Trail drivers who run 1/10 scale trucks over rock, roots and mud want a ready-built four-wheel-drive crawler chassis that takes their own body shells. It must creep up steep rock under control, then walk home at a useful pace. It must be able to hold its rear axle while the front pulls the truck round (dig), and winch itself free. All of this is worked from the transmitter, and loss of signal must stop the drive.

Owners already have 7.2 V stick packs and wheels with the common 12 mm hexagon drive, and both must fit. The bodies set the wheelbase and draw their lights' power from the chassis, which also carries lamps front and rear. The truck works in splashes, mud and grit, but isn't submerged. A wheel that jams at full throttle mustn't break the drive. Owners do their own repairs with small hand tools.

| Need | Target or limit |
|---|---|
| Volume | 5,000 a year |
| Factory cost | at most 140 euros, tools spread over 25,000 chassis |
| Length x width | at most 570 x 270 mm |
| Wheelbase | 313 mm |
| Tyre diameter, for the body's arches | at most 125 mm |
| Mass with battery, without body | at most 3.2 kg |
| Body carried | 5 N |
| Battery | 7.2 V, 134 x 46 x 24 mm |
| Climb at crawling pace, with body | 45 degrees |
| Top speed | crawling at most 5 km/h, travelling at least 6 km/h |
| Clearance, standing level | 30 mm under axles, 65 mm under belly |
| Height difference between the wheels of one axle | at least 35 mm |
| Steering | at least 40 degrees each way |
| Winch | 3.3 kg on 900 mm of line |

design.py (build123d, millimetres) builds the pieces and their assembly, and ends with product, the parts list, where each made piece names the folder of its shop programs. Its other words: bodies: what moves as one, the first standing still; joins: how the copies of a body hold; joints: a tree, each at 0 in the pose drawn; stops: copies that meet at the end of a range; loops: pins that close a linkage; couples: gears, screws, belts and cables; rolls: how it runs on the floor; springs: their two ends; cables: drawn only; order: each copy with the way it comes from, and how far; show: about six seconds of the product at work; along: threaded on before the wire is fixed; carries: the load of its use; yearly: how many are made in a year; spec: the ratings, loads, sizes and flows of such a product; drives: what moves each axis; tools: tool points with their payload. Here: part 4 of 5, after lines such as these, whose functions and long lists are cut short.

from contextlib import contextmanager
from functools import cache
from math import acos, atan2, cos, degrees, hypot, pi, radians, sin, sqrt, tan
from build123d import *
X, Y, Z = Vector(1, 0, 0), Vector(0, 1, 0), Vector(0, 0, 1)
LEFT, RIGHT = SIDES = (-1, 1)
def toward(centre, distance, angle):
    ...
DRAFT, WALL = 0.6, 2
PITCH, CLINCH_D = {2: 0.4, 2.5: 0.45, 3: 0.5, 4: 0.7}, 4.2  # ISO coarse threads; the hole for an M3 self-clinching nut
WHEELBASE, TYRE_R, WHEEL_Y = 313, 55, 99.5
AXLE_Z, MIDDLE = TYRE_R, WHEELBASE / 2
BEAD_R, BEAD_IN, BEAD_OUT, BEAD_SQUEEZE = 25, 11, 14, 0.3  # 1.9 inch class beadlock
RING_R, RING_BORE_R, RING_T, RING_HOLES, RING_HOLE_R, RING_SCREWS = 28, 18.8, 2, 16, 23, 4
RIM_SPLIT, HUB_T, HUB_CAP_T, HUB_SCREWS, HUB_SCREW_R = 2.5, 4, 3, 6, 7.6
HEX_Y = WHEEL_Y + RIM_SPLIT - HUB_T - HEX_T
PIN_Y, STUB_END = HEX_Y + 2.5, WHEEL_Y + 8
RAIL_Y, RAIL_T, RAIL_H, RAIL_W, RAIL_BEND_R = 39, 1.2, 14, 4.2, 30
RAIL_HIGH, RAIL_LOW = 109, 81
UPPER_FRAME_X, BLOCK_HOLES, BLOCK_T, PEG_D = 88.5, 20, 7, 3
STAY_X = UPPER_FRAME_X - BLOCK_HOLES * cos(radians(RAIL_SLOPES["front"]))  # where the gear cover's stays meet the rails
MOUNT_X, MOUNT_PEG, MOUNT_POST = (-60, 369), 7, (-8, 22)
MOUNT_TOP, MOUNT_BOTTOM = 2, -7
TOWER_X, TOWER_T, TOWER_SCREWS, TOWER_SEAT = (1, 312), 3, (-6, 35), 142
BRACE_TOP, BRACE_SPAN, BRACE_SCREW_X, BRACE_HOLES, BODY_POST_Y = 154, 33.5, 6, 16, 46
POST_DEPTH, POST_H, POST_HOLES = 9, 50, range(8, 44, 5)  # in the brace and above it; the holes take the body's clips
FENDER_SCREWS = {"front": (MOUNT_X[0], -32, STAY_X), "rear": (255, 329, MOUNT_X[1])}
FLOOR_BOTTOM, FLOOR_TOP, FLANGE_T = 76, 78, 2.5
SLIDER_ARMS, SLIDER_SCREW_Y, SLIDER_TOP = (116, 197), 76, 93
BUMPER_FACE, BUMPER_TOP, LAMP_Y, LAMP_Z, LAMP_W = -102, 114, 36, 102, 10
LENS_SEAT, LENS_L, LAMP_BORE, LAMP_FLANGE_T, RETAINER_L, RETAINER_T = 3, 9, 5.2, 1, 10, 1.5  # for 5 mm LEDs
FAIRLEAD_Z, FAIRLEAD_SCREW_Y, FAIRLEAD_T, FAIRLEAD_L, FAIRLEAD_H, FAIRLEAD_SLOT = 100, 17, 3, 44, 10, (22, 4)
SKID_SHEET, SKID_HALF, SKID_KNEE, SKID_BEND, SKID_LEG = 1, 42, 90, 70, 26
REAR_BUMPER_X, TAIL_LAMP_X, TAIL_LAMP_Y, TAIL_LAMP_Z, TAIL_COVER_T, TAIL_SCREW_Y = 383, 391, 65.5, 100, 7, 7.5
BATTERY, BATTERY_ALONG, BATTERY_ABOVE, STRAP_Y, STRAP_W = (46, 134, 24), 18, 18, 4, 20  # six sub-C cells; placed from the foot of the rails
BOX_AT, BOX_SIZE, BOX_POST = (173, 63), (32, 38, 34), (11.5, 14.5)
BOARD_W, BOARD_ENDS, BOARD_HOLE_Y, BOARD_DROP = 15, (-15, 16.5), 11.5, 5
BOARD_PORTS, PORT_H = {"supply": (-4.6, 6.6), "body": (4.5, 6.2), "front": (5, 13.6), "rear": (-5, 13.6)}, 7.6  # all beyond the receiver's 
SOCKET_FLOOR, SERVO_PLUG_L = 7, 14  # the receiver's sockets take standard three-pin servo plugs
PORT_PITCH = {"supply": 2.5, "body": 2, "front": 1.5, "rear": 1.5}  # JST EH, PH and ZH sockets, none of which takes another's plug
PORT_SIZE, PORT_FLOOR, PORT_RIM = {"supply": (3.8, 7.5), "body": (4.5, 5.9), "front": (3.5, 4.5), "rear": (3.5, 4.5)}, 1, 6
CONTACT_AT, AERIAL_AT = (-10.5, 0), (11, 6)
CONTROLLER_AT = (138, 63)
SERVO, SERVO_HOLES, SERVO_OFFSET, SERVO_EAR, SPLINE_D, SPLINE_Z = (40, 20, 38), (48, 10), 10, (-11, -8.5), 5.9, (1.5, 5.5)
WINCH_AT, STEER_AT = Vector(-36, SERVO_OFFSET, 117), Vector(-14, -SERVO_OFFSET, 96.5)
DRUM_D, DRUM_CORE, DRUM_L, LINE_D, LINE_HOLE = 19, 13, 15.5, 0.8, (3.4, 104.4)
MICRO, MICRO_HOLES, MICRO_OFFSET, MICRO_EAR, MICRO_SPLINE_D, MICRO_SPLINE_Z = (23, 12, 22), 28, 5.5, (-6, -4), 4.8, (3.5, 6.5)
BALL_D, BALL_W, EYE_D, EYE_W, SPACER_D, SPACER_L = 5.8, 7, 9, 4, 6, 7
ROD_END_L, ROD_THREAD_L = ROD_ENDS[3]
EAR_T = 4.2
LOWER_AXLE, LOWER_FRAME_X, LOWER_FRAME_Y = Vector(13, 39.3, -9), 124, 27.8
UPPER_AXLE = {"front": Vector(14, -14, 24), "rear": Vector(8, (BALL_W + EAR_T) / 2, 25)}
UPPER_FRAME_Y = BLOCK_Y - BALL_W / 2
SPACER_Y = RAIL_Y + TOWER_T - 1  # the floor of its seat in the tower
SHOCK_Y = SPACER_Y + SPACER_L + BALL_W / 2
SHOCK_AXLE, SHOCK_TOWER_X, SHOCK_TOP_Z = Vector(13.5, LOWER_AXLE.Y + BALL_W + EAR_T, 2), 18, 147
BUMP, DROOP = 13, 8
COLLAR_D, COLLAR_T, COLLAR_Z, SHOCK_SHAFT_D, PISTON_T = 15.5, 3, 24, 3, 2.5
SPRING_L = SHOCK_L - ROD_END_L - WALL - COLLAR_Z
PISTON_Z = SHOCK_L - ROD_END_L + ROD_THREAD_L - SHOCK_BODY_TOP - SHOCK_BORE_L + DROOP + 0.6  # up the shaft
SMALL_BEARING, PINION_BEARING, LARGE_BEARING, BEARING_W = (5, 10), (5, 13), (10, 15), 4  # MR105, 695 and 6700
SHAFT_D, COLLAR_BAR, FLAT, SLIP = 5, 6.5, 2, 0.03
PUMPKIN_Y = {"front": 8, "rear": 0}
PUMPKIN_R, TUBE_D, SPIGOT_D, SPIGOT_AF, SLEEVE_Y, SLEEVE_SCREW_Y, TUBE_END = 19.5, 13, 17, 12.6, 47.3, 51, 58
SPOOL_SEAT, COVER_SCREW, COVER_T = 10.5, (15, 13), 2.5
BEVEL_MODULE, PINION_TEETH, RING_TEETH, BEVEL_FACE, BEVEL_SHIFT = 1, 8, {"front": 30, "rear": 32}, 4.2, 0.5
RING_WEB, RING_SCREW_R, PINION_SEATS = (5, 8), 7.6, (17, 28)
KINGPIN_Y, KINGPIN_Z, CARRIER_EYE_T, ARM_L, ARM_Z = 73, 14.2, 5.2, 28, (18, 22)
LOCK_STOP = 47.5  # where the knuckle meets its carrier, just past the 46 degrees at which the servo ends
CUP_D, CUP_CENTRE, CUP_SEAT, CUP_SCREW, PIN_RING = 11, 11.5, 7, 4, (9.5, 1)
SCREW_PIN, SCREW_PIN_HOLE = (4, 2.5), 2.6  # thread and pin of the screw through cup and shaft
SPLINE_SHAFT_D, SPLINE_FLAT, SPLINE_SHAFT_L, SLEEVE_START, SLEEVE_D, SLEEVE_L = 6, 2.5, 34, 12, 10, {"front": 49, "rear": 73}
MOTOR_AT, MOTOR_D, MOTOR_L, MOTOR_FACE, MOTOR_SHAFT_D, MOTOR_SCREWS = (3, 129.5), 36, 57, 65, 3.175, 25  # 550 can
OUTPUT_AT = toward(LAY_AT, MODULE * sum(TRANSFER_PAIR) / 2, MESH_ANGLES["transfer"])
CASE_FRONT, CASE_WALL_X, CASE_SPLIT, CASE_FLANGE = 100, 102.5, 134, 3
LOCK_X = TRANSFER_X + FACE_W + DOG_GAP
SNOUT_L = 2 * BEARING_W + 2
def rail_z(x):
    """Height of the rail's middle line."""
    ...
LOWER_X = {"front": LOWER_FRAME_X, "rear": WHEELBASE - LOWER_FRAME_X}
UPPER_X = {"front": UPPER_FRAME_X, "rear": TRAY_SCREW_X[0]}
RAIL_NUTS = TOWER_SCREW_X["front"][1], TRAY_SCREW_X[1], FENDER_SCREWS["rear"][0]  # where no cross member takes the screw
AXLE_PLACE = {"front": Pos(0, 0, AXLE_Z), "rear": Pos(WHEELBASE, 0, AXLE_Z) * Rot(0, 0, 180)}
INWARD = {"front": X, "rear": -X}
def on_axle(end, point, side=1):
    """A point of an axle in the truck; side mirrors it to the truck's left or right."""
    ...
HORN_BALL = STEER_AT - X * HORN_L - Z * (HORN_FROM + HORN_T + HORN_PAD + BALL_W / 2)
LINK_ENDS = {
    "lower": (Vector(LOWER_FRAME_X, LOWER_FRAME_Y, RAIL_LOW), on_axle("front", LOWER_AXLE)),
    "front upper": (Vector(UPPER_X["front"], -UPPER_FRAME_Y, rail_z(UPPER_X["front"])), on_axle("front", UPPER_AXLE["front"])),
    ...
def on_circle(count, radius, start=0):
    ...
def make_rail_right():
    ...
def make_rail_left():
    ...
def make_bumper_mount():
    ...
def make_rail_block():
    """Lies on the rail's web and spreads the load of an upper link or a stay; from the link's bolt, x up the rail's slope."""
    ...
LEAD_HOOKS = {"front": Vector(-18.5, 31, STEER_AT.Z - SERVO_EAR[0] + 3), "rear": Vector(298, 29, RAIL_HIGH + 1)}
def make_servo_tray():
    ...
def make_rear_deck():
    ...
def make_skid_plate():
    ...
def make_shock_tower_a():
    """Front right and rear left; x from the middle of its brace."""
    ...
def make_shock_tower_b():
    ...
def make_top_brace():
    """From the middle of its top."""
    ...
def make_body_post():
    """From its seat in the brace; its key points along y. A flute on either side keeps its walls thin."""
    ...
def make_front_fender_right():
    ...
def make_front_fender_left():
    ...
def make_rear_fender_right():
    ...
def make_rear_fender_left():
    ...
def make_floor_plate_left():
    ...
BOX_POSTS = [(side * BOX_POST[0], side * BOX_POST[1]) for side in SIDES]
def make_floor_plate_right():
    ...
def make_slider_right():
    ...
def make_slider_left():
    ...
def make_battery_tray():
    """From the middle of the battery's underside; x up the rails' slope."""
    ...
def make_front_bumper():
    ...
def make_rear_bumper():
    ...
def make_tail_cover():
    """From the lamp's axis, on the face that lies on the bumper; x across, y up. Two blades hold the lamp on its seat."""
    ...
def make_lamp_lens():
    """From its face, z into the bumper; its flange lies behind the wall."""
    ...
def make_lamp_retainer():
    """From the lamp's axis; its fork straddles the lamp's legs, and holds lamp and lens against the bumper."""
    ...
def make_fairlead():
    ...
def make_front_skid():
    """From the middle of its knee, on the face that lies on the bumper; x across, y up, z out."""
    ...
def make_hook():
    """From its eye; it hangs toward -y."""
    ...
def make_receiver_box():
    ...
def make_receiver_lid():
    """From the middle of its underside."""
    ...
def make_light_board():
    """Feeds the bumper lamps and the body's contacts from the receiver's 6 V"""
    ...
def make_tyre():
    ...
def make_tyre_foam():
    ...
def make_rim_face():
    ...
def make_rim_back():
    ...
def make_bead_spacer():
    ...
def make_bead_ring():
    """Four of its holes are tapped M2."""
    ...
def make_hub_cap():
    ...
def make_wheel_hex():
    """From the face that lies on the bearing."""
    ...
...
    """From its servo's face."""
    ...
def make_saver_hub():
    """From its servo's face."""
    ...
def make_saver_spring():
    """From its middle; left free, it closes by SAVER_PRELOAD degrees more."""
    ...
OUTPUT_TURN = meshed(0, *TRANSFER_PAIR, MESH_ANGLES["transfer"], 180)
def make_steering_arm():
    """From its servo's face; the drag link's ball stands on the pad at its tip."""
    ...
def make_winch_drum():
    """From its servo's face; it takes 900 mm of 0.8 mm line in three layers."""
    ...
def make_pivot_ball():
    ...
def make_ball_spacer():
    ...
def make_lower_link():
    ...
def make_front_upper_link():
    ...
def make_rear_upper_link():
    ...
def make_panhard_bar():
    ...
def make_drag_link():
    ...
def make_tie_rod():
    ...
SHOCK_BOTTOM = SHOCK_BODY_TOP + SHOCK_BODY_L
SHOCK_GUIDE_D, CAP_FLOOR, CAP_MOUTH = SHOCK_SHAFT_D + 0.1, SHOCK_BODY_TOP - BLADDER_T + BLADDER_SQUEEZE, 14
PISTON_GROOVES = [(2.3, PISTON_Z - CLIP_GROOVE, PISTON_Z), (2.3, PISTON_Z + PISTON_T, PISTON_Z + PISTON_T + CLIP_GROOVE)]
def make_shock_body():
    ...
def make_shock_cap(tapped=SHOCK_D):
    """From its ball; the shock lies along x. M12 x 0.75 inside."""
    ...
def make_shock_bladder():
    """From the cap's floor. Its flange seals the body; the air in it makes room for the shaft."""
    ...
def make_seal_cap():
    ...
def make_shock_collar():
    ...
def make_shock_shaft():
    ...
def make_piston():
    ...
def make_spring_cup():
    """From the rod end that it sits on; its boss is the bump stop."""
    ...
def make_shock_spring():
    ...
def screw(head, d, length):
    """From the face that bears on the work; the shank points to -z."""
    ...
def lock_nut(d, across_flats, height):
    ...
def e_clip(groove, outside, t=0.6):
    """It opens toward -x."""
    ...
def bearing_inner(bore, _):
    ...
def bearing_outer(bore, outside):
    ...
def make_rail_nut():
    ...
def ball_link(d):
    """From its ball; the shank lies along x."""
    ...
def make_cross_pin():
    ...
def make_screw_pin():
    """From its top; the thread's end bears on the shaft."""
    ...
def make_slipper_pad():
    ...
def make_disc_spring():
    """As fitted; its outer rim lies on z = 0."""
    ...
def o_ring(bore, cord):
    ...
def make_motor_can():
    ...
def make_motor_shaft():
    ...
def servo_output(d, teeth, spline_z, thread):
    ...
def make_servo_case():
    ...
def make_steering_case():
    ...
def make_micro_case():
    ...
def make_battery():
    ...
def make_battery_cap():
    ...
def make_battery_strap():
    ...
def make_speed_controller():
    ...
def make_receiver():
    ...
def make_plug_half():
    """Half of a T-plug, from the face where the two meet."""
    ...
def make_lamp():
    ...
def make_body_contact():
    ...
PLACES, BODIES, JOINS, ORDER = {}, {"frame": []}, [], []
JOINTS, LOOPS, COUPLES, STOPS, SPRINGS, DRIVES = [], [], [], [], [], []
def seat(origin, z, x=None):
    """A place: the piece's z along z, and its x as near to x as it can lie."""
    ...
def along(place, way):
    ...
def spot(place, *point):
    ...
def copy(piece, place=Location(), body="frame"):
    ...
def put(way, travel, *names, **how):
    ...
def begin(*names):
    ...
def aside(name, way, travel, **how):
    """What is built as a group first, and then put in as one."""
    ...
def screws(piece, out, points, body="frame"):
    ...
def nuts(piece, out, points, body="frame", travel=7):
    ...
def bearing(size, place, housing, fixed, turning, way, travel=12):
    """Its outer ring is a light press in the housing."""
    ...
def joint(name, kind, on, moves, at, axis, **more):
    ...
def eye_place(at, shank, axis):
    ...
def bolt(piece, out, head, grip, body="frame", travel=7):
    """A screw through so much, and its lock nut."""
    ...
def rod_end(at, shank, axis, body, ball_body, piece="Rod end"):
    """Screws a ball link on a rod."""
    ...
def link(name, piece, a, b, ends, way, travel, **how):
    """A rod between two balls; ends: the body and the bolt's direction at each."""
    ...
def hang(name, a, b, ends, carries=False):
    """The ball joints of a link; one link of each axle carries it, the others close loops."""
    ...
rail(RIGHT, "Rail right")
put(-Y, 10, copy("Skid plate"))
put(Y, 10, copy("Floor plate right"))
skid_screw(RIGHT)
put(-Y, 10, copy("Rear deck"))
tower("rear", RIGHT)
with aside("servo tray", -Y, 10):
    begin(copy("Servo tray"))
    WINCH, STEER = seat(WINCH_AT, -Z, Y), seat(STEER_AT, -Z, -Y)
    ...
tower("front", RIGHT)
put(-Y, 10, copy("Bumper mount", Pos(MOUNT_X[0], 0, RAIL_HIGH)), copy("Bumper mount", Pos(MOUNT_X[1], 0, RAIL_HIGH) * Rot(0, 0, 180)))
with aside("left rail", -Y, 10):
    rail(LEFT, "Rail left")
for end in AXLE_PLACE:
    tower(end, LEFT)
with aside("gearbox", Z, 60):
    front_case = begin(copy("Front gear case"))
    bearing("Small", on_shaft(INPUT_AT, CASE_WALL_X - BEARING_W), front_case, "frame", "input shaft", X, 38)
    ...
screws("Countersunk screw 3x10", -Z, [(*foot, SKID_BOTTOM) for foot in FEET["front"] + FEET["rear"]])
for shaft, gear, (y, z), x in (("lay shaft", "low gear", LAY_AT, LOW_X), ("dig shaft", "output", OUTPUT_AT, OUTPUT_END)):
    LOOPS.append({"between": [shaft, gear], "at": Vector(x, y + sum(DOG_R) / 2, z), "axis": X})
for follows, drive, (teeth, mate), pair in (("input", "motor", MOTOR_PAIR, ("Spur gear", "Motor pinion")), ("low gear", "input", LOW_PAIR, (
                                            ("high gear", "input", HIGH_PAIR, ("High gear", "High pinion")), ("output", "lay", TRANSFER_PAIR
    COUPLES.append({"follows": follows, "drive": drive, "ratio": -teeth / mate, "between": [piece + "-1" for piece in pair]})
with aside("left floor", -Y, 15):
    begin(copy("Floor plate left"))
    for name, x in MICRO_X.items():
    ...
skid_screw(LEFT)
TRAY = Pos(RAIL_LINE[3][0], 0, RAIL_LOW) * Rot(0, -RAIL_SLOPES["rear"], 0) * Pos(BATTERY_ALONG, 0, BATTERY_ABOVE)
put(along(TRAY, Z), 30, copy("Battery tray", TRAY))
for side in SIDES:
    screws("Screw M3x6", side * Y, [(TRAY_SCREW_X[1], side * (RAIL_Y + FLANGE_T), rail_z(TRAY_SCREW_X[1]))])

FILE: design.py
def cross_joint(name, piece, ball, cup, cup_piece, shaft_body, cup_body):
    """A ball shaft, its barrel, the cup round it and the pin through both, which a ring or the knuckle's bearing keeps in."""
    barrel = along(ball, X)
    begin(copy(piece, ball, shaft_body))
    put(barrel, 8, copy("Joint barrel", seat(ball.position, barrel, along(cup, X)), name))
    put(along(cup, Z), 9, copy(cup_piece, cup, cup_body))
    put(along(cup, X), 12, copy("Cross pin", seat(ball.position, along(cup, X)), cup_body))
    if cup_piece == "Drive cup":
        put(along(cup, Z), 14, copy("Pin ring", cup, cup_body))


def cross_pin(barrel, cup, centre, axis):
    """The pin bears on the barrel at both sides."""
    LOOPS.extend({"between": [barrel, cup], "at": centre + axis * side * 1.5, "axis": axis} for side in SIDES)


def cup_screw(cup, body):
    put(along(cup, X), CUP_D + 1, copy("Screw pin", seat(spot(cup, CUP_D / 2, 0, CUP_CENTRE - CUP_SCREW), along(cup, X)), body))


def wheel_drive(place, body):
    """Pin and hex on the end of a shaft; z is the truck's distance from the middle."""
    put(along(place, X), 10, copy("Cross pin", seat(spot(place, 0, 0, PIN_Y), along(place, X)), body))
    put(along(place, Z), 18, copy("Wheel hex", place * Pos(0, 0, HEX_Y) * Rot(0, 0, 90), body))
    WHEELS.append((place * Pos(0, 0, WHEEL_Y) * Rot(0, 0, 90), body))


def shock(end, side):
    name = f"{end} {'left' if side == LEFT else 'right'} shock"
    top = Vector(TOWER_X[end == "rear"] + INWARD[end].X * SHOCK_TOWER_X, side * SHOCK_Y, SHOCK_TOP_Z)
    bottom, rod = on_axle(end, SHOCK_AXLE, side), name + " shaft"
    down = (bottom - top).normalized()
    body, shaft = seat(top, down, Y), seat(bottom - down * (ROD_END_L - ROD_THREAD_L), -down, Y)
    put(side * Y, 8, copy("Ball spacer", seat((top.X, side * SPACER_Y, top.Z), side * Y)))
    with aside(name, None, 0, path=[side * Y * 10, INWARD[end] * 12, side * Y * 25]):
        tube = begin(copy("Shock body", body, name))
        with aside(name + " piston", -down, 75):
            begin(copy("Shock shaft", shaft, rod))
            clip = put(Y, 5, copy("Clip 2.3", shaft * Pos(0, 0, PISTON_GROOVES[0][1] + 0.1), rod))
            put(-down, 6, copy("Piston", shaft * Pos(0, 0, PISTON_Z), rod))
            put(Y, 5, copy("Clip 2.3", shaft * Pos(0, 0, PISTON_GROOVES[1][1]), rod))
        for depth in (2.5, 0.9):
            put(down, 36, copy("Shock seal", body * Pos(0, 0, SHOCK_BOTTOM - depth), name))
        gland = put(down, 38, copy("Seal cap", body, name))
        put(-down, 20, copy("Shock collar", body, name))
        put(-down, 9, copy("Shock bladder", body * Pos(0, 0, CAP_FLOOR), name))  # the oil goes in first
        eye = eye_place(top, down, Y)
        cap = put(-down, 9, copy("Shock cap", eye, name))
        JOINS.append([put(along(eye, Z), 7, copy("Pivot ball", seat(top, Y))), cap, "snap"])
        spring = put(down, 60, copy("Shock spring", body * Pos(0, 0, COLLAR_Z), name))
        cup = put(down, 16, copy("Spring cup", shaft * Pos(0, 0, ROD_THREAD_L), rod))
        rod_end(bottom, -down, Y, rod, end + " axle")
    screws("Forming screw 3x20", side * Y, [top + Y * side * BALL_W / 2])
    screws("Forming screw 3x14", side * Y, [bottom + Y * side * BALL_W / 2], end + " axle")
    joint(name + " top", "ball", "frame", name, top, down)
    joint(name, "slide", name, rod, top + down * SHOCK_BOTTOM, -down, range=[-DROOP, BUMP], lifted=True)
    LOOPS.append({"between": [rod, end + " axle"], "at": bottom, "axis": Y, "type": "ball"})
    STOPS.extend([{"joint": name, "at": -DROOP, "between": [clip, tube]}, {"joint": name, "at": BUMP, "between": [cup, gland]}])
    SPRINGS.append({"copy": spring, "from": [name, top + down * COLLAR_Z], "to": [rod, top + down * (COLLAR_Z + SPRING_L)]})

def knuckle(side, turn):
    """Jointed shaft and knuckle at one end of the front axle."""
    hand = "left" if side == LEFT else "right"
    out, centre, wheel, body = side * Y, Vector(0, side * KINGPIN_Y, AXLE_Z), f"front {hand} wheel", hand + " knuckle"
    flat = along(turn, X)
    ball, stub = seat(centre, -out, flat), seat(centre, out, flat.cross(Y))
    with aside(hand + " jointed shaft", out, 85):
        cross_joint(hand + " barrel", f"Front shaft {hand}", ball, stub, "Stub axle", "front spool", wheel)
        outer = copy("Large bearing outer", stub * Pos(0, 0, KNUCKLE_SEAT), body)
        put(out, 38, outer, copy("Large bearing inner", stub * Pos(0, 0, KNUCKLE_SEAT), wheel))
    casting = put(out, 38, copy(f"Knuckle {hand}", Pos(centre), body))
    JOINS.append([outer, casting, "press"])
    bearing("Small", stub * Pos(0, 0, HEX_Y - BEARING_W - KINGPIN_Y), casting, body, wheel, out, 22)
    for way in (Z, -Z):
        put(way, 7, copy("Kingpin bush", seat(centre + way * KINGPIN_Z, way), body))
        screws("Forming screw 3x12", way, [centre + way * (KINGPIN_Z + BUSH_L)], body)
    wheel_drive(stub * Pos(0, 0, -KINGPIN_Y), wheel)
    joint(hand + " kingpin", "hinge", "front axle", body, centre, Z, range=[-LOCK_STOP, LOCK_STOP])
    STOPS.append({"joint": hand + " kingpin", "at": side * LOCK_STOP, "between": [casting, f"Knuckle carrier-{len(PLACES['Knuckle carrier'])}"]})
    joint(wheel, "hinge", body, wheel, centre + out * 15, Y)
    joint(hand + " barrel", "hinge", "front spool", hand + " barrel", centre, flat)
    cross_pin(hand + " barrel", wheel, centre, along(stub, X))


def axle(end):
    """Centre shaft, axle and links of one end."""
    place, inward, housing, spool, pinion_body = AXLE_PLACE[end], INWARD[end], end + " axle", end + " spool", end + " pinion"
    middle, across = place * Pos(0, PUMPKIN_Y[end], 0), along(place, Y)
    near = Vector(CASE_SPLIT - SNOUT_L - CUP_CENTRE if end == "front" else LOCK_X + SNOUT_L + CUP_CENTRE, *OUTPUT_AT)
    far = spot(middle, PINION_SEATS[1] + BEARING_W + CUP_CENTRE, 0, 0)
    run = (far - near).normalized()
    near_cup, source = seat(near, inward, (0, *toward((0, 0), -1, OUTPUT_TURN))), "output" if end == "front" else "dig shaft"
    barrel = run.cross(along(near_cup, X)).normalized()
    far_cup = seat(far, -inward, X.cross(barrel))
    upper, lower, sleeve_place = end + " shaft", end + " shaft end", seat(near + run * SLEEVE_START, run, barrel)
    with aside(end + " centre shaft", None, 0, path=[-inward * 9, run * 90]):
        cross_joint(end + " upper barrel", "Centre shaft", seat(near, run, barrel), near_cup, "Drive cup", upper, source)
        put(run, 24, copy(f"{end.title()} sleeve", sleeve_place, upper))
        screws("Set screw M2.5x3", barrel, [spot(sleeve_place, SPLINE_FLAT + 3, 0, SLEEVE_SCREW_Z)], upper)
        with aside(end + " shaft end", run, 24):
            cross_joint(end + " lower barrel", "Centre shaft", seat(far, -run, barrel), far_cup, "Drive cup", lower, pinion_body)
    cup_screw(near_cup, source)

    flat = along(far_cup, X)
    turn = 180 / RING_TEETH[end] - degrees(atan2(flat.Z, flat.dot(across))) * PINION_TEETH / RING_TEETH[end]
    pinion_place, spool_place = seat(middle.position, inward, flat), seat(middle.position, across, inward) * Rot(0, 0, turn)
    with aside(housing, -inward, 30):
        shell = begin(copy(f"{end.title()} axle housing", place, housing))
        for size, x, way in zip(("Pinion", "Small"), PINION_SEATS, (-inward, inward)):
            bearing(size, pinion_place * Pos(0, 0, x), shell, housing, pinion_body, way, 24)
        gear = put(-inward, 42, copy(f"{end.title()} pinion", pinion_place, pinion_body))
        with aside(spool, -inward, 22):
            begin(copy("Spool", spool_place, spool))
            ring = put(across, 13, copy(f"{end.title()} ring gear", spool_place, spool))
            screws("Screw M2x8", across, [spot(spool_place, *at, RING_WEB[1]) for at in on_circle(4, RING_SCREW_R, 45)], spool)
            for z, way in ((SPOOL_SEAT, across), (-SPOOL_END, -across)):
                put(way, 6, copy("Large bearing outer", spool_place * Pos(0, 0, z), housing), copy("Large bearing inner", spool_place * Pos(0, 0, z), spool))
        put(-inward, 22, copy("Axle cover", middle, housing))
        screws("Cap screw 2.5x8", -inward, [spot(middle, -COVER_T, *at) for at in COVER_SCREWS], housing)
        for side in SIDES:
            out = seat(place.position, side * Y, along(spool_place, X))
            outer_end = Pos(place.position) * Rot(0, 0, 90 - 90 * side)
            bearing("Small", out * Pos(0, 0, TUBE_END - BEARING_W), shell, housing, spool, side * Y)
            if end == "front":
                put(side * Y, 14, copy("Knuckle carrier", outer_end, housing))
            else:
                put(side * Y, 60, copy("Rear shaft", out, spool))
                with aside(f"rear hub {'left' if side == LEFT else 'right'}", side * Y, 62):
                    hub = begin(copy("Rear hub", outer_end, housing))
                    bearing("Small", out * Pos(0, 0, HEX_Y - BEARING_W), hub, housing, spool, -side * Y, 45)
            for way in (Z, -Z):
                screws("Cap screw 2.5x8", way, [place.position + Y * side * SLEEVE_SCREW_Y + way * SLEEVE_SEAT], housing)
            knuckle(side, spool_place) if end == "front" else wheel_drive(out, spool)
    cup_screw(far_cup, pinion_body)

    ends = (("frame", Y), (housing, Y))
    for side in SIDES if end == "rear" else (LEFT,):
        name, a = f"{end} {'left' if side == LEFT else 'right'} upper link", Vector(UPPER_X[end], side * UPPER_FRAME_Y, rail_z(UPPER_X[end]))
        b = on_axle(end, UPPER_AXLE[end], side if end == "rear" else 1)
        link(name, f"{end.title()} upper link", a, b, ends, None, 0, path=[X * 110] if end == "rear" else [X * 14, -Z * 90])
        grip = BALL_W + BLOCK_T + RAIL_T + FLANGE_T * (end == "rear")
        bolt("Screw M3x20" if end == "front" else "Screw M3x22", side * Y, a + Y * side * (grip - BALL_W / 2), grip, travel=5.5)
        hang(name, a, b, ends, carries=side == LEFT)
    if end == "rear":
        bolt("Screw M3x25", -Y, b - Y * (2 * b.Y + BALL_W / 2), 2 * BALL_W + EAR_T, housing, 8)
    else:
        bolt("Screw M3x20", -Y, b - Y * (BALL_W / 2 + EAR_T), BALL_W + 2 * EAR_T, housing)
    for side in SIDES:
        name, a, b = f"{end} {'left' if side == LEFT else 'right'} lower link", Vector(LOWER_X[end], side * LOWER_FRAME_Y, RAIL_LOW), on_axle(end, LOWER_AXLE, side)
        link(name, "Lower link", a, b, ends, -Z, 20)
        screws("Forming screw 3x20", side * Y, [(a.X, side * (RAIL_Y + FLANGE_T), a.Z)])
        bolt("Screw M3x20", side * Y, b + Y * side * (BALL_W / 2 + EAR_T), BALL_W + 2 * EAR_T, housing)
        hang(name, a, b, ends)

    joint(pinion_body, "hinge", housing, pinion_body, spot(pinion_place, 0, 0, 22), X)
    joint(spool, "hinge", housing, spool, middle.position, Y)
    COUPLES.append({"follows": spool, "drive": pinion_body, "ratio": -PINION_TEETH / RING_TEETH[end], "between": [ring, gear]})
    joint(end + " upper barrel", "hinge", source, end + " upper barrel", near, along(near_cup, X))
    joint(upper, "hinge", end + " upper barrel", upper, near, barrel)
    joint(lower, "slide", upper, lower, far - run * SPLINE_SHAFT_L, run)
    joint(end + " lower barrel", "hinge", lower, end + " lower barrel", far, barrel)
    cross_pin(end + " lower barrel", pinion_body, far, flat)


WHEELS = []
axle("front")
axle("rear")

# Panhard bar and steering rods
ends = (("frame", X), ("front axle", X))
link("Panhard bar", "Panhard bar", *LINK_ENDS["Panhard"], ends, -X, 12)
hang("Panhard bar", *LINK_ENDS["Panhard"], ends)
for ball, (body, _) in zip(LINK_ENDS["Panhard"], ends):
    bolt("Screw M3x16", -X, ball - X * BALL_W / 2, BALL_W + EAR_T, body)
for name, piece, key, ends in (("tie rod", "Tie rod", "tie", (("left knuckle", Z), ("right knuckle", Z))), ("drag link", "Drag link", "drag", (("steering arm", Z), ("right knuckle", Z)))):
    link(name, piece, *LINK_ENDS[key], ends, -X, 30)
    hang(name, *LINK_ENDS[key], ends)
for piece, side, body, top in (("Screw M3x16", LEFT, "left knuckle", ARM_Z[1]), ("Screw M3x22", RIGHT, "right knuckle", ARM_Z[1] + BALL_W)):
    bolt(piece, Z, Vector(-ARM_L, side * KINGPIN_Y, AXLE_Z + top), top - ARM_Z[0] + BALL_W, body)
screws("Screw M3x12", -Z, [HORN_BALL - Z * BALL_W / 2], "steering arm")
for end in AXLE_PLACE:
    for side in SIDES:
        shock(end, side)

# Braces and fenders
for end, x in zip(AXLE_PLACE, TOWER_X):
    with aside(end + " brace", Z, 15):
        begin(copy("Top brace", Pos(x, 0, BRACE_TOP)))
        for side in SIDES:
            put(Z, POST_DEPTH + 3, copy("Body post", Pos(x, side * BODY_POST_Y, BRACE_TOP - POST_DEPTH) * Rot(0, 0, 90 - 90 * side)))
        screws("Forming screw 3x10", -Z, [(x, side * BODY_POST_Y, TOWER_SEAT) for side in SIDES])
    screws("Forming screw 3x10", Z, [(x + BRACE_SCREW_X, side * RAIL_Y, TOWER_SEAT + 3) for side in SIDES])
for end, holes in FENDER_SCREWS.items():
    for side, hand in zip(SIDES, ("left", "right")):
        put(side * Y, 30, copy(f"{end.title()} fender {hand}"))
        for x in holes:
            screws("Screw M3x6" if x in RAIL_NUTS else "Forming screw 3x20" if x == STAY_X else "Forming screw 3x10", side * Y, [(x, side * (RAIL_Y + WALL), rail_z(x))])

# Electrics and sliders
JOINS.append([put(Z, 20, copy("Speed controller", Pos(*CONTROLLER_AT, FLOOR_TOP))), "Floor plate right-1", "glue"])  # double-sided foam tape
BOX = Pos(*BOX_AT, FLOOR_TOP)
LID = BOX * Pos(0, 0, BOX_SIZE[2])
box = put(Z, 20, copy("Receiver box", BOX))
screws("Forming screw 3x8", -Z, [spot(BOX, *at, FLOOR_BOTTOM - FLOOR_TOP) for at in BOX_POSTS[:2]])
JOINS.append([put(Z, 36, copy("Receiver", BOX * Pos(0, 0, WALL))), box, "glue"])  # double-sided foam tape
with aside("receiver lid", Z, 15):
    lid = begin(copy("Receiver lid", LID))
    JOINS.append([put(Z, 5, copy("Body contact", LID * Pos(*CONTACT_AT, 0))), lid, "glue"])
    BOARD = LID * Pos(0, 0, -BOARD_DROP) * Rot(0, 180, 0)
    put(-Z, 5, copy("Light board", BOARD))
    screws("Forming screw 2x6", -Z, [spot(BOARD, 0, side * BOARD_HOLE_Y, 1.6) for side in SIDES])
screws("Countersunk screw 3x10", Z, [spot(LID, *at, 2.5) for at in BOX_POSTS])
for side, hand in zip(SIDES, ("left", "right")):
    put(side * Y, 35, copy(f"Slider {hand}"))
    screws("Forming screw 3x8", -Z, [(x, side * SLIDER_SCREW_Y, FLOOR_BOTTOM) for x in SLIDER_ARMS])

# Bumpers
with aside("front bumper", -X, 20):
    begin(copy("Front bumper"))
    for side in SIDES:
        lamp = seat((BUMPER_FACE, side * LAMP_Y, LAMP_Z), X)
        behind = seat(spot(lamp, 0, 0, LENS_L + LAMP_FLANGE_T), X, -side * Y)
        put(X, 42, copy("Lamp lens", lamp))
        put(X, 10, copy("White lamp", seat(behind.position, -X)))
        put(X, 6, copy("Lamp retainer", behind))
        screws("Forming screw 2x6", X, [spot(behind, RETAINER_L, 0, RETAINER_T)])
    put(-X, 10, copy("Front skid", seat((BUMPER_FACE, 0, SKID_KNEE), -X, -Y)))
    put(-X, 10, copy("Fairlead", seat((BUMPER_FACE - SKID_SHEET, 0, FAIRLEAD_Z), -X)))
    screws("Forming screw 3x10", -X, [(BUMPER_FACE - SKID_SHEET - FAIRLEAD_T, side * FAIRLEAD_SCREW_Y, FAIRLEAD_Z) for side in SIDES])
screws("Forming screw 3x10", Z, [(MOUNT_X[0] + MOUNT_POST[0], side * MOUNT_POST[1], BUMPER_TOP) for side in SIDES])
with aside("rear bumper", X, 20):
    begin(copy("Rear bumper"))
    for y in (side * TAIL_LAMP_Y for side in SIDES):
        put(-X, 12, copy("Red lamp", seat((TAIL_LAMP_X - LAMP_FLANGE_T, y, TAIL_LAMP_Z), X)))
        put(-X, 10, copy("Tail cover", seat((REAR_BUMPER_X, y, TAIL_LAMP_Z), -X, -Y)))
        screws("Forming screw 3x16", -X, [(REAR_BUMPER_X - TAIL_COVER_T, y + side * TAIL_SCREW_Y, TAIL_LAMP_Z) for side in SIDES])
screws("Forming screw 3x10", -Z, [(MOUNT_X[1] - MOUNT_POST[0], side * MOUNT_POST[1], RAIL_HIGH + MOUNT_BOTTOM - 3) for side in SIDES])
HOOK_AT = Vector(BUMPER_FACE - 8, 3, FAIRLEAD_Z - 4)
put(-X, 20, copy("Hook", seat(HOOK_AT, -X, -Y), "hook"))

# Wheels
TYRES = []
for place, body in WHEELS:
    out = along(place, Z)
    with aside(f"wheel {len(TYRES) + 1}", out, 45):
        TYRES.append(begin(copy("Tyre", place, body)))
        put(out, 42, copy("Tyre foam", place, body))
        put(out, 36, copy("Bead spacer", place, body))
        put(-out, 26, copy("Rim back", place, body))
        with aside(f"rim {len(TYRES)}", out, 20):
            begin(copy("Rim face", place, body))
            put(out, 5, copy("Bead ring", place * Pos(0, 0, BEAD_OUT + WALL), body))
            screws("Countersunk screw M2x4", -out, [spot(place, *at, BEAD_OUT) for at in on_circle(RING_SCREWS, RING_HOLE_R)], body)
        put(out, 18, copy("Hub cap", place * Pos(0, 0, RIM_SPLIT + WALL), body))
        screws("Hub screw 2x10", out, [spot(place, *at, RIM_SPLIT + WALL + HUB_CAP_T) for at in on_circle(HUB_SCREWS, HUB_SCREW_R)], body)
    nuts("Lock nut M4", out, [spot(place, 0, 0, RIM_SPLIT)], body, 18)

# Battery
put(None, 0, copy("Battery", TRAY), *[copy("Battery cap", TRAY * Rot(0, 0, turn)) for turn in (0, 180)], path=[along(TRAY, Z) * 6, Z * 60])
JOINS.append([put(None, 0, copy("Battery strap", TRAY), in_place="tied"), "Battery tray-1", "tie"])  # closed by hook and loop
PLUG, MOTOR_PLUG = Pos(173, -6, 128) * Rot(0, 0, 35) * Rot(90, 0, 90), seat((101, 29, 109), X, Z)
for name, place in (("plug", PLUG), ("motor plug", MOTOR_PLUG)):
    with aside(name, Z, 30):
        begin(copy(name.capitalize() + " half", place, name))
        put(-along(place, Z), 10, copy(name.capitalize() + " half", place * Rot(180, 0, 0), name))
    joint(name, "hinge", "frame", name, place.position, along(place, Z), slack=True)  # it hangs free on its four leads

# Rails: 7.2 V, 2000 mAh NiMH, 60 A through the T-plug to the speed controller, whose switch cuts all drives, as do overcurrent, heat and a flat pack.
# 7.2 V from the controller's bridge to the motor (35 A stalled): blue and yellow leads with a keyed plug.
# 7.2 V, 5 A from the controller's switched outlet to the winch servo (3 A until its overload cut-out acts): a two-core lead of its own.
# 6 V, 6 A from the controller's BEC to the receiver, which stops the motor when the signal is lost: steering servo 2.8 A stalled,
# shift and dig servos 0.8 A each, receiver and lamps 0.3 A, 4.7 A in all. Channels: 1 steering servo, 2 controller, 3 shift servo, 4 dig servo,
# 5 the winch servo's signal, 6 light board (EH socket), whose ZH sockets feed the two white and two red lamps, and a PH socket the body's contacts.
CABLES, CORE_D, POWER_CORE_D, SERVO_CORES, LAMP_CORES = [], 0.8, 1.3, ("brown", "red", "orange"), ("red", "black")


def course(points):
    """Each point with the direction in which it is passed."""
    points = [Vector(p) for p in points]
    ways = [(b - a).normalized() for a, b in zip(points, points[1:])]
    return zip(points, [ways[0], *[(u + v).normalized() for u, v in zip(ways, ways[1:])], ways[-1]])


def cable(d, colour, *points, end_body="frame"):
    through = [["frame", point, way] for point, way in course(points)]
    through[-1][0] = end_body
    CABLES.append({"d": d, "finish": colour + " plastic", "through": through})


def lead(cores, *points, d=CORE_D, port=None):
    """Thin cores in a bundle, which may start in a socket of the light board."""
    radius = d / 2 / sin(pi / len(cores))
    for colour, (u, v) in zip(cores, on_circle(len(cores), radius)):
        across, shifted = X + Y + Z, from_board(port, colour) if port else []
        for point, way in course(points):
            across = (across - way * across.dot(way)).normalized()
            shifted.append(point + across * u + way.cross(across) * v)
        cable(d, colour, *shifted)


def into_plug(channel, side=1):
    """From one side, under the light board, and down through a servo plug into a socket of the receiver."""
    y, top = 2.8 * channel - 15.9, WALL + SOCKET_FLOOR + SERVO_PLUG_L
    return [spot(BOX, side * x, y, top + z) for x, z in ((6.5, 2), (3.5, 1.8), (1, 0), (1, -2), (1, -SERVO_PLUG_L))]


def to_receiver(channel, lane):
    """Through the notch of the box and down past the light board."""
    x, z, plug = BOX_AT[0] + 8.2 + 1.7 * (lane % 2), 109 + 1.7 * (lane // 2), into_plug(channel)
    return [(x - 3, 34, z + 1.5), (x, 43, z), (x + 1, plug[0].Y - 2, z - 1), (x + 1.3, plug[0].Y, 104.5), *plug]


def from_board(port, colour):
    """Down out of a socket of the light board; the red core's pin lies toward the board's middle."""
    x, y = BOARD_PORTS[port]
    return [spot(BOARD, x - 0.55, y + (-1 if colour == "red" else 1) * PORT_PITCH[port] / 2, 1.6 + z) for z in (PORT_FLOOR, PORT_H)]


CONTROLLER_TOP, BATTERY_END = FLOOR_TOP + 13, -BATTERY[1] / 2
terminal = lambda side: (MOTOR_FACE - MOTOR_L - 3.5, *toward(MOTOR_AT, 12 * side, MOTOR_TURN))
cable(3, "red", spot(TRAY, 0, BATTERY_END, 12), (211, -77, 117), (201, -84, 122), (191, -73, 128), (188, -50, 131), spot(PLUG, 3, 0, 21), spot(PLUG, 3, 0, 9), end_body="plug")
cable(3, "black", spot(TRAY, 8, BATTERY_END, 14), (217, -78, 123), (207, -85, 129), (197, -74, 134), (193, -50, 130), spot(PLUG, -3, 0, 21), spot(PLUG, -3, 0, 9), end_body="plug")
for pole in SIDES:
    cable(4.4, "black", spot(PLUG, 3 * pole, 0, 21), spot(PLUG, 3 * pole, 0, 9), end_body="plug")  # heat-shrink sleeve
cable(3, "red", (132, 53, CONTROLLER_TOP), (132, 53, 102), (137, 50, 117), (147, 38, 128), (159, 16, 131), spot(PLUG, 3, 0, -9), end_body="plug")
cable(3, "black", (137, 53, CONTROLLER_TOP), (137, 53, 101), (141, 50, 114), (150, 38, 123), (160, 16, 125), spot(PLUG, -3, 0, -9), end_body="plug")
cable(2.2, "blue", (151, 56.5, CONTROLLER_TOP), (152, 54, 103), (150, 46, 112), (140, 40, 112), (126, 33, 111), spot(MOTOR_PLUG, 3, 0, 9), end_body="motor plug")
cable(2.2, "yellow", (146, 56.5, CONTROLLER_TOP), (147, 54, 101), (145, 46, 108), (137, 39, 108.5), (124, 32, 106.5), spot(MOTOR_PLUG, -3, 0, 9), end_body="motor plug")
cable(2.2, "blue", terminal(-1), (6, 22, 124), (14, 27, 123), (30, 28, 121), (70, 31, 116), spot(MOTOR_PLUG, 3, 0, -9), end_body="motor plug")
cable(2.2, "yellow", terminal(1), (3.5, -2, 142), (4, 11, 144), (12, 22, 138), (35, 25, 125), (70, 28.5, 112), spot(MOTOR_PLUG, -3, 0, -9), end_body="motor plug")
lead(SERVO_CORES, (-14, -23, 129), (-11.5, -27, 129), (-3, -28.5, 128), (20, -27, 123), (70, -32, 118), (110, -27, 123), (138, -8, 127), (160, 15, 116), *to_receiver(1, 2))
lead(SERVO_CORES, (-26, -15, 147), (-20, -17, 146), (-8, -23, 140), (20, -25, 128), (70, -31.5, 120), (110, -26, 125), (138, -7, 129), (160, 17, 117.5), *to_receiver(5, 3))
lead(LAMP_CORES, (-26, 15, 147), (-20, 17, 146), (-8, 23, 138), (15, 29, 118), (45, 31, 117), (70, 33.5, 111), (100, 37, 101), (116, 52, 97), (124, 64, 98), (126.5, 67, CONTROLLER_TOP), d=POWER_CORE_D)
lead(SERVO_CORES, (125, -61, 96), (118, -63, 97), (117, -71, 97), (128, -75, 96), (146, -71, 96), (152, -63, 103), (151.5, -52, 109), (151, -25, 113), (157, 5, 114), *to_receiver(3, 0))
lead(SERVO_CORES, (181, -61, 95), (187, -63, 95), (188, -71, 95), (177, -75, 95), (161, -70, 96), (153.6, -63, 103), (153, -52, 109), (152.5, -25, 113), (158.5, 5, 114), *to_receiver(4, 1))
cable(4, "black", (152.5, -58, 106.3), (152.2, -52, 109), (151.7, -25, 113), (157.7, 5, 114))  # sleeve
lead(SERVO_CORES, (152.5, 67, CONTROLLER_TOP), (152.3, 67, 103), (155, 67, 109), (161, 67, 109), (162.5, 62, 105), (163, 55.5, 103), *into_plug(2, -1), d=POWER_CORE_D)
lead(LAMP_CORES, (180, 67.5, 95.6), (182.3, 64.8, 97.5), (182.3, 64, 101), *into_plug(6), port="supply")
lead(LAMP_CORES, (167, 69, 95.3), (164.3, 69.5, 98), (164, 68, 107), spot(LID, *CONTACT_AT, 0), port="body")
lead(LAMP_CORES, (167.5, 73.5, 94.4), (167, 64, 94), (167, 52, 95), (167.8, 47.3, 98), (170, 46.8, 104), (170.6, 46.6, 107.5), (170.8, 44, 109.5), (168, 35, 106), (150, 32, 96), (110, 32, 93), (80, 32, 101), (68, 32.5, 106), (45, 31, 112), (10, 32, 116), (-5, 31.5, 115), LEAD_HOOKS["front"] + Z, (-32, 31.8, 115), (-55, 32, 116), (-69, 32.5, 113), (-76, 34, 105), (-88, LAMP_Y, LAMP_Z), port="front")
lead(LAMP_CORES, (-88, LAMP_Y, LAMP_Z), (-83, 31, 103), (-82, 15, 105), (-82, -15, 105), (-83, -31, 103), (-88, -LAMP_Y, LAMP_Z))
TAIL_LEGS = Vector(TAIL_LAMP_X - 5, TAIL_LAMP_Y, TAIL_LAMP_Z)
TAIL_LEAD = [(388, 49, 94.6), (384, 56.5, 94), (380.3, 62.5, 94.6), (380.6, TAIL_LAMP_Y, 98.4), tuple(TAIL_LEGS)]
lead(LAMP_CORES, (179, 73.5, 94.4), (179, 64, 94), (179, 52, 95), (178.2, 47.3, 98), (176.2, 46.8, 104), (176, 46.6, 107.5), (176, 44, 109.5), (180, 33, 104), (202, 21, 89.3), (240, 19, 103), (270, 24, 116), (282, 27, 115.5), LEAD_HOOKS["rear"] + Z, (316, 30, 114.5), (340, 31, 116), (370, 32, 115), (379, 33, 111), (382, 36, 103), (387, 42, 97), *TAIL_LEAD, port="rear")
lead(LAMP_CORES, *TAIL_LEAD[::-1], (390, 0, 93.5), *[(x, -y, z) for x, y, z in TAIL_LEAD])
cable(1, "grey", (180.5, 69, 86), (183, 69, 90), spot(LID, *AERIAL_AT, -10), spot(LID, *AERIAL_AT, 4), (184, 69, 128), (180, 69, 144))  # aerial
LINE_AT = HOOK_AT + Z * 4
cable(LINE_D, "grey", (WINCH_AT.X, WINCH_AT.Y - (DRUM_CORE + LINE_D) / 2, 105), (WINCH_AT.X - 13, *LINE_HOLE), (BUMPER_FACE + 6, LINE_AT.Y, FAIRLEAD_Z), (BUMPER_FACE - 5, LINE_AT.Y, FAIRLEAD_Z + 0.5), LINE_AT, HOOK_AT + Z * 2.5, end_body="hook")


def placed(name, piece):
    return [place * piece for place in PLACES[name]]


if __name__ == "__main__":
    assembly = Compound(children=[
        *placed("Rail right", make_rail_right()),  # Rail right
        *placed("Rail nut", make_rail_nut()),  # Rail nut
        *placed("Rail block", make_rail_block()),  # Rail block
        *placed("Skid plate", make_skid_plate()),  # Skid plate
        *placed("Rear deck", make_rear_deck()),  # Rear deck
        *placed("Bumper mount", make_bumper_mount()),  # Bumper mount
        *placed("Servo tray", make_servo_tray()),  # Servo tray
        *placed("Winch servo case", make_servo_case()),  # Winch servo case
        *placed("Winch servo output", servo_output(SPLINE_D, 25, SPLINE_Z, 3)),  # Winch servo output
        *placed("Winch drum", make_winch_drum()),  # Winch drum
        *placed("Servo case", make_steering_case()),  # Servo case
        *placed("Servo output", servo_output(SPLINE_D, 25, SPLINE_Z, 3)),  # Servo output
        *placed("Steering arm", make_steering_arm()),  # Steering arm
        *placed("Rail left", make_rail_left()),  # Rail left
        *placed("Front gear case", make_front_gear_case()),  # Front gear case
        *placed("Small bearing outer", bearing_outer(*SMALL_BEARING)),  # Small bearing outer
        *placed("Small bearing inner", bearing_inner(*SMALL_BEARING)),  # Small bearing inner
        *placed("Input shaft", make_input_shaft()),  # Input shaft
        *placed("High pinion", make_high_pinion()),  # High pinion
        *placed("Lay shaft", make_lay_shaft()),  # Lay shaft
        *placed("Dog ring", make_dog_ring()),  # Dog ring
        *placed("Shift rod", make_shift_rod()),  # Shift rod
        *placed("Shift fork", make_shift_fork()),  # Shift fork
        *placed("Clip 3.2", e_clip(3.2, 7)),  # Clip 3.2
        *placed("High gear", make_high_gear()),  # High gear
        *placed("Low pinion", make_low_pinion()),  # Low pinion
        *placed("Low gear", make_low_gear()),  # Low gear
        *placed("Transfer pinion", make_transfer_pinion()),  # Transfer pinion
        *placed("Output shaft", make_output_shaft()),  # Output shaft
        *placed("Transfer gear", make_transfer_gear()),  # Transfer gear
        *placed("Rear gear case", make_rear_gear_case()),  # Rear gear case
        *placed("Dig shaft", make_dig_shaft()),  # Dig shaft
        *placed("Shift arm", make_shift_arm()),  # Shift arm
        *placed("Dig arm", make_dig_arm()),  # Dig arm
        *placed("Cross pin", make_cross_pin()),  # Cross pin
        *placed("Gear cover", make_gear_cover()),  # Gear cover
        *placed("Clip 4", e_clip(4, 9, 0.7)),  # Clip 4
        *placed("Slipper plate", make_slipper_plate()),  # Slipper plate
        *placed("Slipper pad", make_slipper_pad()),  # Slipper pad
        *placed("Spur gear", make_spur_gear()),  # Spur gear
        *placed("Disc spring", make_disc_spring()),  # Disc spring
        *placed("Lock nut M4", lock_nut(4, 7, 5)),  # Lock nut M4
        *placed("Motor can", make_motor_can()),  # Motor can
        *placed("Motor shaft", make_motor_shaft()),  # Motor shaft
        *placed("Motor plate", make_motor_plate()),  # Motor plate
        *placed("Motor pinion", make_motor_pinion()),  # Motor pinion
        *placed("Floor plate left", make_floor_plate_left()),  # Floor plate left
        *placed("Micro servo case", make_micro_case()),  # Micro servo case
        *placed("Micro servo output", servo_output(MICRO_SPLINE_D, 20, MICRO_SPLINE_Z, 2)),  # Micro servo output
        *placed("Micro horn", make_micro_horn()),  # Micro horn
        *placed("Saver spring", make_saver_spring()),  # Saver spring
        *placed("Saver hub", make_saver_hub()),  # Saver hub
        *placed("Floor plate right", make_floor_plate_right()),  # Floor plate right
        *placed("Shock tower B", make_shock_tower_b()),  # Shock tower B
        *placed("Shock tower A", make_shock_tower_a()),  # Shock tower A
        *placed("Battery tray", make_battery_tray()),  # Battery tray
        *placed("Centre shaft", make_centre_shaft()),  # Centre shaft
        *placed("Joint barrel", make_joint_barrel()),  # Joint barrel
        *placed("Drive cup", make_drive_cup()),  # Drive cup
        *placed("Pin ring", o_ring(*PIN_RING)),  # Pin ring
        *placed("Front sleeve", make_front_sleeve()),  # Front sleeve
        *placed("Front axle housing", make_front_axle_housing()),  # Front axle housing
        *placed("Screw pin", make_screw_pin()),  # Screw pin
        *placed("Pinion bearing outer", bearing_outer(*PINION_BEARING)),  # Pinion bearing outer
        *placed("Pinion bearing inner", bearing_inner(*PINION_BEARING)),  # Pinion bearing inner
        *placed("Front pinion", make_front_pinion()),  # Front pinion
        *placed("Spool", make_spool()),  # Spool
        *placed("Front ring gear", make_front_ring_gear()),  # Front ring gear
        *placed("Large bearing outer", bearing_outer(*LARGE_BEARING)),  # Large bearing outer
        *placed("Large bearing inner", bearing_inner(*LARGE_BEARING)),  # Large bearing inner
        *placed("Axle cover", make_axle_cover()),  # Axle cover
        *placed("Knuckle carrier", make_knuckle_carrier()),  # Knuckle carrier
        *placed("Front shaft left", make_front_shaft_left()),  # Front shaft left
        *placed("Stub axle", make_stub_axle()),  # Stub axle
        *placed("Knuckle left", make_knuckle_left()),  # Knuckle left
        *placed("Kingpin bush", make_kingpin_bush()),  # Kingpin bush
        *placed("Wheel hex", make_wheel_hex()),  # Wheel hex
        *placed("Front shaft right", make_front_shaft_right()),  # Front shaft right
        *placed("Knuckle right", make_knuckle_right()),  # Knuckle right
        *placed("Ball spacer", make_ball_spacer()),  # Ball spacer
        *placed("Front upper link", make_front_upper_link()),  # Front upper link
        *placed("Rod end", ball_link(3)),  # Rod end
        *placed("Rod end ball", make_pivot_ball()),  # Rod end ball
        *placed("Lock nut M3", lock_nut(3, 5.5, 4)),  # Lock nut M3
        *placed("Lower link", make_lower_link()),  # Lower link
        *placed("Large rod end", ball_link(4)),  # Large rod end
        *placed("Large rod end ball", make_pivot_ball()),  # Large rod end ball
        *placed("Rear sleeve", make_rear_sleeve()),  # Rear sleeve
        *placed("Rear axle housing", make_rear_axle_housing()),  # Rear axle housing
        *placed("Rear pinion", make_rear_pinion()),  # Rear pinion
        *placed("Rear ring gear", make_rear_ring_gear()),  # Rear ring gear
        *placed("Rear shaft", make_rear_shaft()),  # Rear shaft
        *placed("Rear hub", make_rear_hub()),  # Rear hub
        *placed("Rear upper link", make_rear_upper_link()),  # Rear upper link
        *placed("Panhard bar", make_panhard_bar()),  # Panhard bar
        *placed("Tie rod", make_tie_rod()),  # Tie rod
        *placed("Drag link", make_drag_link()),  # Drag link
        *placed("Shock body", make_shock_body()),  # Shock body
        *placed("Shock shaft", make_shock_shaft()),  # Shock shaft
        *placed("Clip 2.3", e_clip(2.3, 6)),  # Clip 2.3
        *placed("Piston", make_piston()),  # Piston
        *placed("Shock seal", o_ring(SHOCK_SHAFT_D, 1.5)),  # Shock seal
        *placed("Seal cap", make_seal_cap()),  # Seal cap
        *placed("Shock collar", make_shock_collar()),  # Shock collar
        *placed("Shock bladder", make_shock_bladder()),  # Shock bladder
        *placed("Shock cap", make_shock_cap()),  # Shock cap
        *placed("Pivot ball", make_pivot_ball()),  # Pivot ball
        *placed("Shock spring", make_shock_spring()),  # Shock spring
        *placed("Spring cup", make_spring_cup()),  # Spring cup

        *placed("Top brace", make_top_brace()),  # Top brace
        *placed("Body post", make_body_post()),  # Body post
        *placed("Front fender left", make_front_fender_left()),  # Front fender left
        *placed("Front fender right", make_front_fender_right()),  # Front fender right
        *placed("Rear fender left", make_rear_fender_left()),  # Rear fender left
        *placed("Rear fender right", make_rear_fender_right()),  # Rear fender right
        *placed("Speed controller", make_speed_controller()),  # Speed controller
        *placed("Receiver box", make_receiver_box()),  # Receiver box
        *placed("Receiver", make_receiver()),  # Receiver
        *placed("Receiver lid", make_receiver_lid()),  # Receiver lid
        *placed("Body contact", make_body_contact()),  # Body contact
        *placed("Light board", make_light_board()),  # Light board
        *placed("Slider left", make_slider_left()),  # Slider left
        *placed("Slider right", make_slider_right()),  # Slider right
        *placed("Front bumper", make_front_bumper()),  # Front bumper
        *placed("Lamp lens", make_lamp_lens()),  # Lamp lens
        *placed("White lamp", make_lamp()),  # White lamp
        *placed("Lamp retainer", make_lamp_retainer()),  # Lamp retainer
        *placed("Front skid", make_front_skid()),  # Front skid
        *placed("Fairlead", make_fairlead()),  # Fairlead
        *placed("Rear bumper", make_rear_bumper()),  # Rear bumper
        *placed("Red lamp", make_lamp()),  # Red lamp
        *placed("Tail cover", make_tail_cover()),  # Tail cover
        *placed("Hook", make_hook()),  # Hook
        *placed("Tyre", make_tyre()),  # Tyre
        *placed("Tyre foam", make_tyre_foam()),  # Tyre foam
        *placed("Bead spacer", make_bead_spacer()),  # Bead spacer
        *placed("Rim back", make_rim_back()),  # Rim back
        *placed("Rim face", make_rim_face()),  # Rim face
        *placed("Bead ring", make_bead_ring()),  # Bead ring
        *placed("Hub cap", make_hub_cap()),  # Hub cap
        *placed("Battery", make_battery()),  # Battery
        *placed("Battery cap", make_battery_cap()),  # Battery cap
        *placed("Battery strap", make_battery_strap()),  # Battery strap
        *placed("Plug half", make_plug_half()),  # Plug half
        *placed("Motor plug half", make_plug_half()),  # Motor plug half
        *placed("Cap screw 2.5x8", screw("cap", 2.5, 8)),  # Cap screw 2.5x8
        *placed("Countersunk screw 3x10", screw("countersunk", 3, 10)),  # Countersunk screw 3x10
        *placed("Countersunk screw M2x4", screw("countersunk", 2, 4)),  # Countersunk screw M2x4
        *placed("Forming screw 2x6", screw("cap", 2, 6)),  # Forming screw 2x6
        *placed("Forming screw 3x8", screw("button", 3, 8)),  # Forming screw 3x8
        *placed("Forming screw 3x10", screw("button", 3, 10)),  # Forming screw 3x10
        *placed("Forming screw 3x12", screw("button", 3, 12)),  # Forming screw 3x12
        *placed("Forming screw 3x14", screw("button", 3, 14)),  # Forming screw 3x14
        *placed("Forming screw 3x16", screw("button", 3, 16)),  # Forming screw 3x16
        *placed("Forming screw 3x20", screw("button", 3, 20)),  # Forming screw 3x20
        *placed("Forming screw 3x25", screw("button", 3, 25)),  # Forming screw 3x25
        *placed("Hub screw 2x10", screw("cap", 2, 10)),  # Hub screw 2x10
        *placed("Screw M2x8", screw("cap", 2, 8)),  # Screw M2x8
        *placed("Screw M3x6", screw("button", 3, 6)),  # Screw M3x6
        *placed("Screw M3x12", screw("button", 3, 12)),  # Screw M3x12
        *placed("Screw M3x16", screw("button", 3, 16)),  # Screw M3x16
        *placed("Screw M3x20", screw("button", 3, 20)),  # Screw M3x20
        *placed("Screw M3x22", screw("button", 3, 22)),  # Screw M3x22
        *placed("Screw M3x25", screw("button", 3, 25)),  # Screw M3x25
        *placed("Set screw M2.5x3", screw("set", 2.5, 3)),  # Set screw M2.5x3
        *placed("Set screw M3x3", screw("set", 3, 3)),  # Set screw M3x3
    ])

BLACK, GREY, DARK_STEEL = "#2c2d30 plastic", "#6e6e6f plastic", "blackened steel"
MADE = {
    ("PA6-GF30", BLACK): ["Skid plate", "Rear deck", "Rail block", "Bumper mount", "Servo tray", "Front gear case", "Rear gear case", "Gear cover", "Shift arm", "Dig arm", "Micro horn", "Saver hub",
                          "Floor plate left", "Floor plate right", "Battery tray", "Front axle housing", "Rear axle housing", "Axle cover", "Knuckle carrier", "Knuckle left", "Knuckle right",
                          "Rear hub", "Rim face", "Rim back", "Hub cap", "Spring cup", "Tail cover", "Lamp retainer", "Body post"],
    ("PA6-GF30", "#52545a plastic"): ["Shock tower A", "Shock tower B", "Top brace", "Slider left", "Slider right", "Front bumper", "Rear bumper"],
    ("PP", GREY): ["Front fender left", "Front fender right", "Rear fender left", "Rear fender right"],
    ("PP", BLACK): ["Bead spacer"],
    ("PA6", BLACK): ["Shock cap"],
    ("ABS", BLACK): ["Receiver box", "Receiver lid"],
    ("acetal (POM)", "white plastic"): ["Spur gear", "Shift fork", "Piston"],
    ("PC", "clear"): ["Lamp lens"],
    ("rubber NR", "#54555a rubber"): ["Tyre"],
    ("rubber NBR", "black rubber"): ["Shock bladder"],
    ("foam", "grey foam"): ["Tyre foam"],
    ("stainless steel 304", "stainless steel"): ["Rail left", "Rail right", "Front skid", "Slipper plate"],
    ("stainless steel 303", "stainless steel"): ["Lower link", "Front upper link", "Rear upper link", "Panhard bar", "Drag link", "Tie rod", "Shock shaft", "Shift rod"],
    ("alloy steel 42CrMo4", DARK_STEEL): ["Input shaft", "Lay shaft", "Output shaft", "Dig shaft", "Centre shaft", "Front shaft left", "Front shaft right", "Stub axle", "Rear shaft", "Drive cup", "Joint barrel"],
    ("steel C45", DARK_STEEL): ["Front sleeve", "Rear sleeve"],
    ("case-hardening steel 16MnCr5", "steel"): ["Front pinion", "Rear pinion", "Front ring gear", "Rear ring gear", "Motor pinion", "Low pinion"],
    ("sintered steel", "steel"): ["High pinion", "High gear", "Low gear", "Transfer pinion", "Transfer gear", "Dog ring"],
    ("alloy steel 42CrMo4", "steel"): ["Spool"],
    ("brass C360", "nickel"): ["Pivot ball", "Kingpin bush"],
    ("aluminium 6061-T6", "aluminium"): ["Shock body", "Ball spacer", "Winch drum", "Fairlead"],
    ("aluminium 6061-T6", "black anodised aluminium"): ["Seal cap", "Shock collar"],
    ("aluminium 6061-T6", "#3030c0 anodised aluminium"): ["Steering arm"],
    ("aluminium 5052-H32", "aluminium"): ["Motor plate", "Bead ring"],
    ("zinc", "zinc"): ["Wheel hex"],
    ("zinc", "#e02828 paint"): ["Hook"],
    ("spring steel", DARK_STEEL): ["Shock spring", "Saver spring"],
}
PIECES = {name: {"folder": name.lower().replace(" ", "_"), "material": material, "finish": finish} for (material, finish), names in MADE.items() for name in names}


def thread(male, d, pitch, start, end):
    return {"male": male, "d": d, "pitch": pitch, "from": start, "to": end}


def on_z(male, d, pitch, z0, z1):
    return thread(male, d, pitch, [0, 0, z0], [0, 0, z1])


def bought(name, finish, grams, material="steel", **more):
    return {"bought": name, "finish": finish, "material": material, "grams": grams, **more}


for name in PLACES:
    kind, _, size = name.rpartition(" ")
    if kind.lower().endswith("screw") and "x" in size:
        d, length = map(float, size.lstrip("M").split("x"))
        grams = round(0.006 * d * d * (length + d), 2)
        if kind in ("Screw", "Set screw"):
            PIECES[name] = {"bought": f"{'ISO4026' if kind == 'Set screw' else 'ISO7380' if d == 3 else 'ISO4762'} {size}", "finish": DARK_STEEL}
        elif size.startswith("M"):
            PIECES[name] = bought(f"countersunk socket screw {size}", DARK_STEEL, grams, threads=[on_z(True, d, PITCH[d], -0.85, -length)])
        else:
            head = "countersunk" if kind.startswith("Countersunk") else "button head" if d == 3 else "cap"
            PIECES[name] = bought(f"thread-forming {head} socket screw M{size}", "nickel" if kind == "Hub screw" else DARK_STEEL, grams,
                                  threads=[on_z(True, d, -PITCH[d], -1.8 * (head == "countersunk"), -length)])
MOTOR_NAME, SERVO_NAME, MICRO_NAME = "550 brushed motor 35 turns 7.2 V 60 W", "waterproof metal-geared standard servo 25 kg cm 6 V", "waterproof metal-geared micro servo 3 kg cm 6 V"
BATTERY_NAME = "NiMH stick pack 7.2 V 2000 mAh"
PIECES |= {
    "Lock nut M3": {"bought": "ISO10511 M3"},
    "Lock nut M4": {"bought": "ISO10511 M4"},
    "Rail nut": {"bought": "CLINCH M3", "material": "precipitation-hardened stainless steel A286", "finish": "stainless steel"},  # the hardened kind (SP), made for stainless sheet
    "Clip 4": {"bought": "DIN6799 4"},
    "Clip 3.2": {"bought": "DIN6799 3.2"},
    "Clip 2.3": {"bought": "DIN6799 2.3"},
    "Shock seal": {"bought": "ORING 3x1.5", "material": "rubber NBR"},
    "Pin ring": {"bought": "ORING 9.5x1", "material": "rubber NBR"},
    "White lamp": {"bought": "LED 5", "finish": "clear"},
    "Red lamp": {"bought": "LED 5", "finish": "red plastic"},
    "Cross pin": bought("hardened needle roller DIN 5402 2x9.8", "steel", 0.24),
    "Screw pin": bought("hardened screw pin M4 x 2.5 x 11", DARK_STEEL, 0.55, threads=[on_z(True, SCREW_PIN[0], PITCH[4], 0, (SHAFT_D - CUP_D) / 2)]),
    "Slipper pad": bought("slipper friction pad, hexagonal, 20 x 10 x 1", "#c98a2c plastic", 0.4, "phenolic laminate"),
    "Disc spring": bought("disc spring DIN 2093 C 10 x 5.2 x 0.25", DARK_STEEL, 0.11, "spring steel"),
    "Small bearing outer": bought("ball bearing MR105ZZ 5x10x4", "steel", 0.9),
    "Small bearing inner": bought("ball bearing MR105ZZ 5x10x4", "steel", 0.4),
    "Pinion bearing outer": bought("ball bearing 695ZZ 5x13x4", "steel", 1.9),
    "Pinion bearing inner": bought("ball bearing 695ZZ 5x13x4", "steel", 0.5),
    "Large bearing outer": bought("ball bearing 6700ZZ 10x15x4", "steel", 1.2),
    "Large bearing inner": bought("ball bearing 6700ZZ 10x15x4", "steel", 0.7),
    "Motor can": bought(MOTOR_NAME, "zinc steel", 218, threads=[thread(False, 3, 0.5, [*at, 0], [*at, -5]) for at in on_circle(2, MOTOR_SCREWS / 2)]),
    "Motor shaft": bought(MOTOR_NAME, "steel", 2),
    "Micro servo case": bought(MICRO_NAME, BLACK, 13, "ABS"),
    "Micro servo output": bought(MICRO_NAME, "brass", 1, threads=[on_z(False, 2, 0.4, MICRO_SPLINE_Z[1], MICRO_SPLINE_Z[1] - 6)]),
    "Speed controller": bought("waterproof brushed speed controller 60 A 7.2 V with switch, overcurrent, thermal and low-voltage cut-out, 6 V 6 A switch-mode BEC and switched 5 A outlet", BLACK, 42, "ABS"),
    "Receiver": bought("splash-proof six-channel 2.4 GHz receiver 6 V with failsafe", BLACK, 8, "ABS"),
    "Battery": bought(BATTERY_NAME, "#c4d9ea plastic", 284, "PVC"),
    "Battery cap": bought(BATTERY_NAME, BLACK, 8, "ABS"),
    "Battery strap": bought("hook-and-loop strap 20 x 200", "black fabric", 3, "fabric", flexible=True),
    "Plug half": bought("T-plug pair 60 A", "#d0202c plastic", 2.5, "PA6"),
    "Motor plug half": bought("T-plug pair 60 A", BLACK, 2.5, "PA6"),
    "Body contact": bought("magnetic two-pole connector 2 A", "nickel", 1, "PA6"),
    "Light board": bought("assembled light board 15 x 31.5 with one EH, one PH and two ZH sockets, resistors 150 ohm (white lamps) and 220 ohm (red lamps)", "green", 2.2, "FR4"),
}
for name, sold_as in (("Servo", SERVO_NAME), ("Winch servo", "waterproof metal-geared winch servo 25 kg cm 7.2 V, continuous rotation, with its own power lead and overload cut-out")):
    PIECES[name + " case"] = bought(sold_as, "#3c3d41 plastic", 58, "PA6-GF30")
    PIECES[name + " output"] = bought(sold_as, "steel", 2, threads=[on_z(False, 3, 0.5, SPLINE_Z[1], SPLINE_Z[1] - 6)])
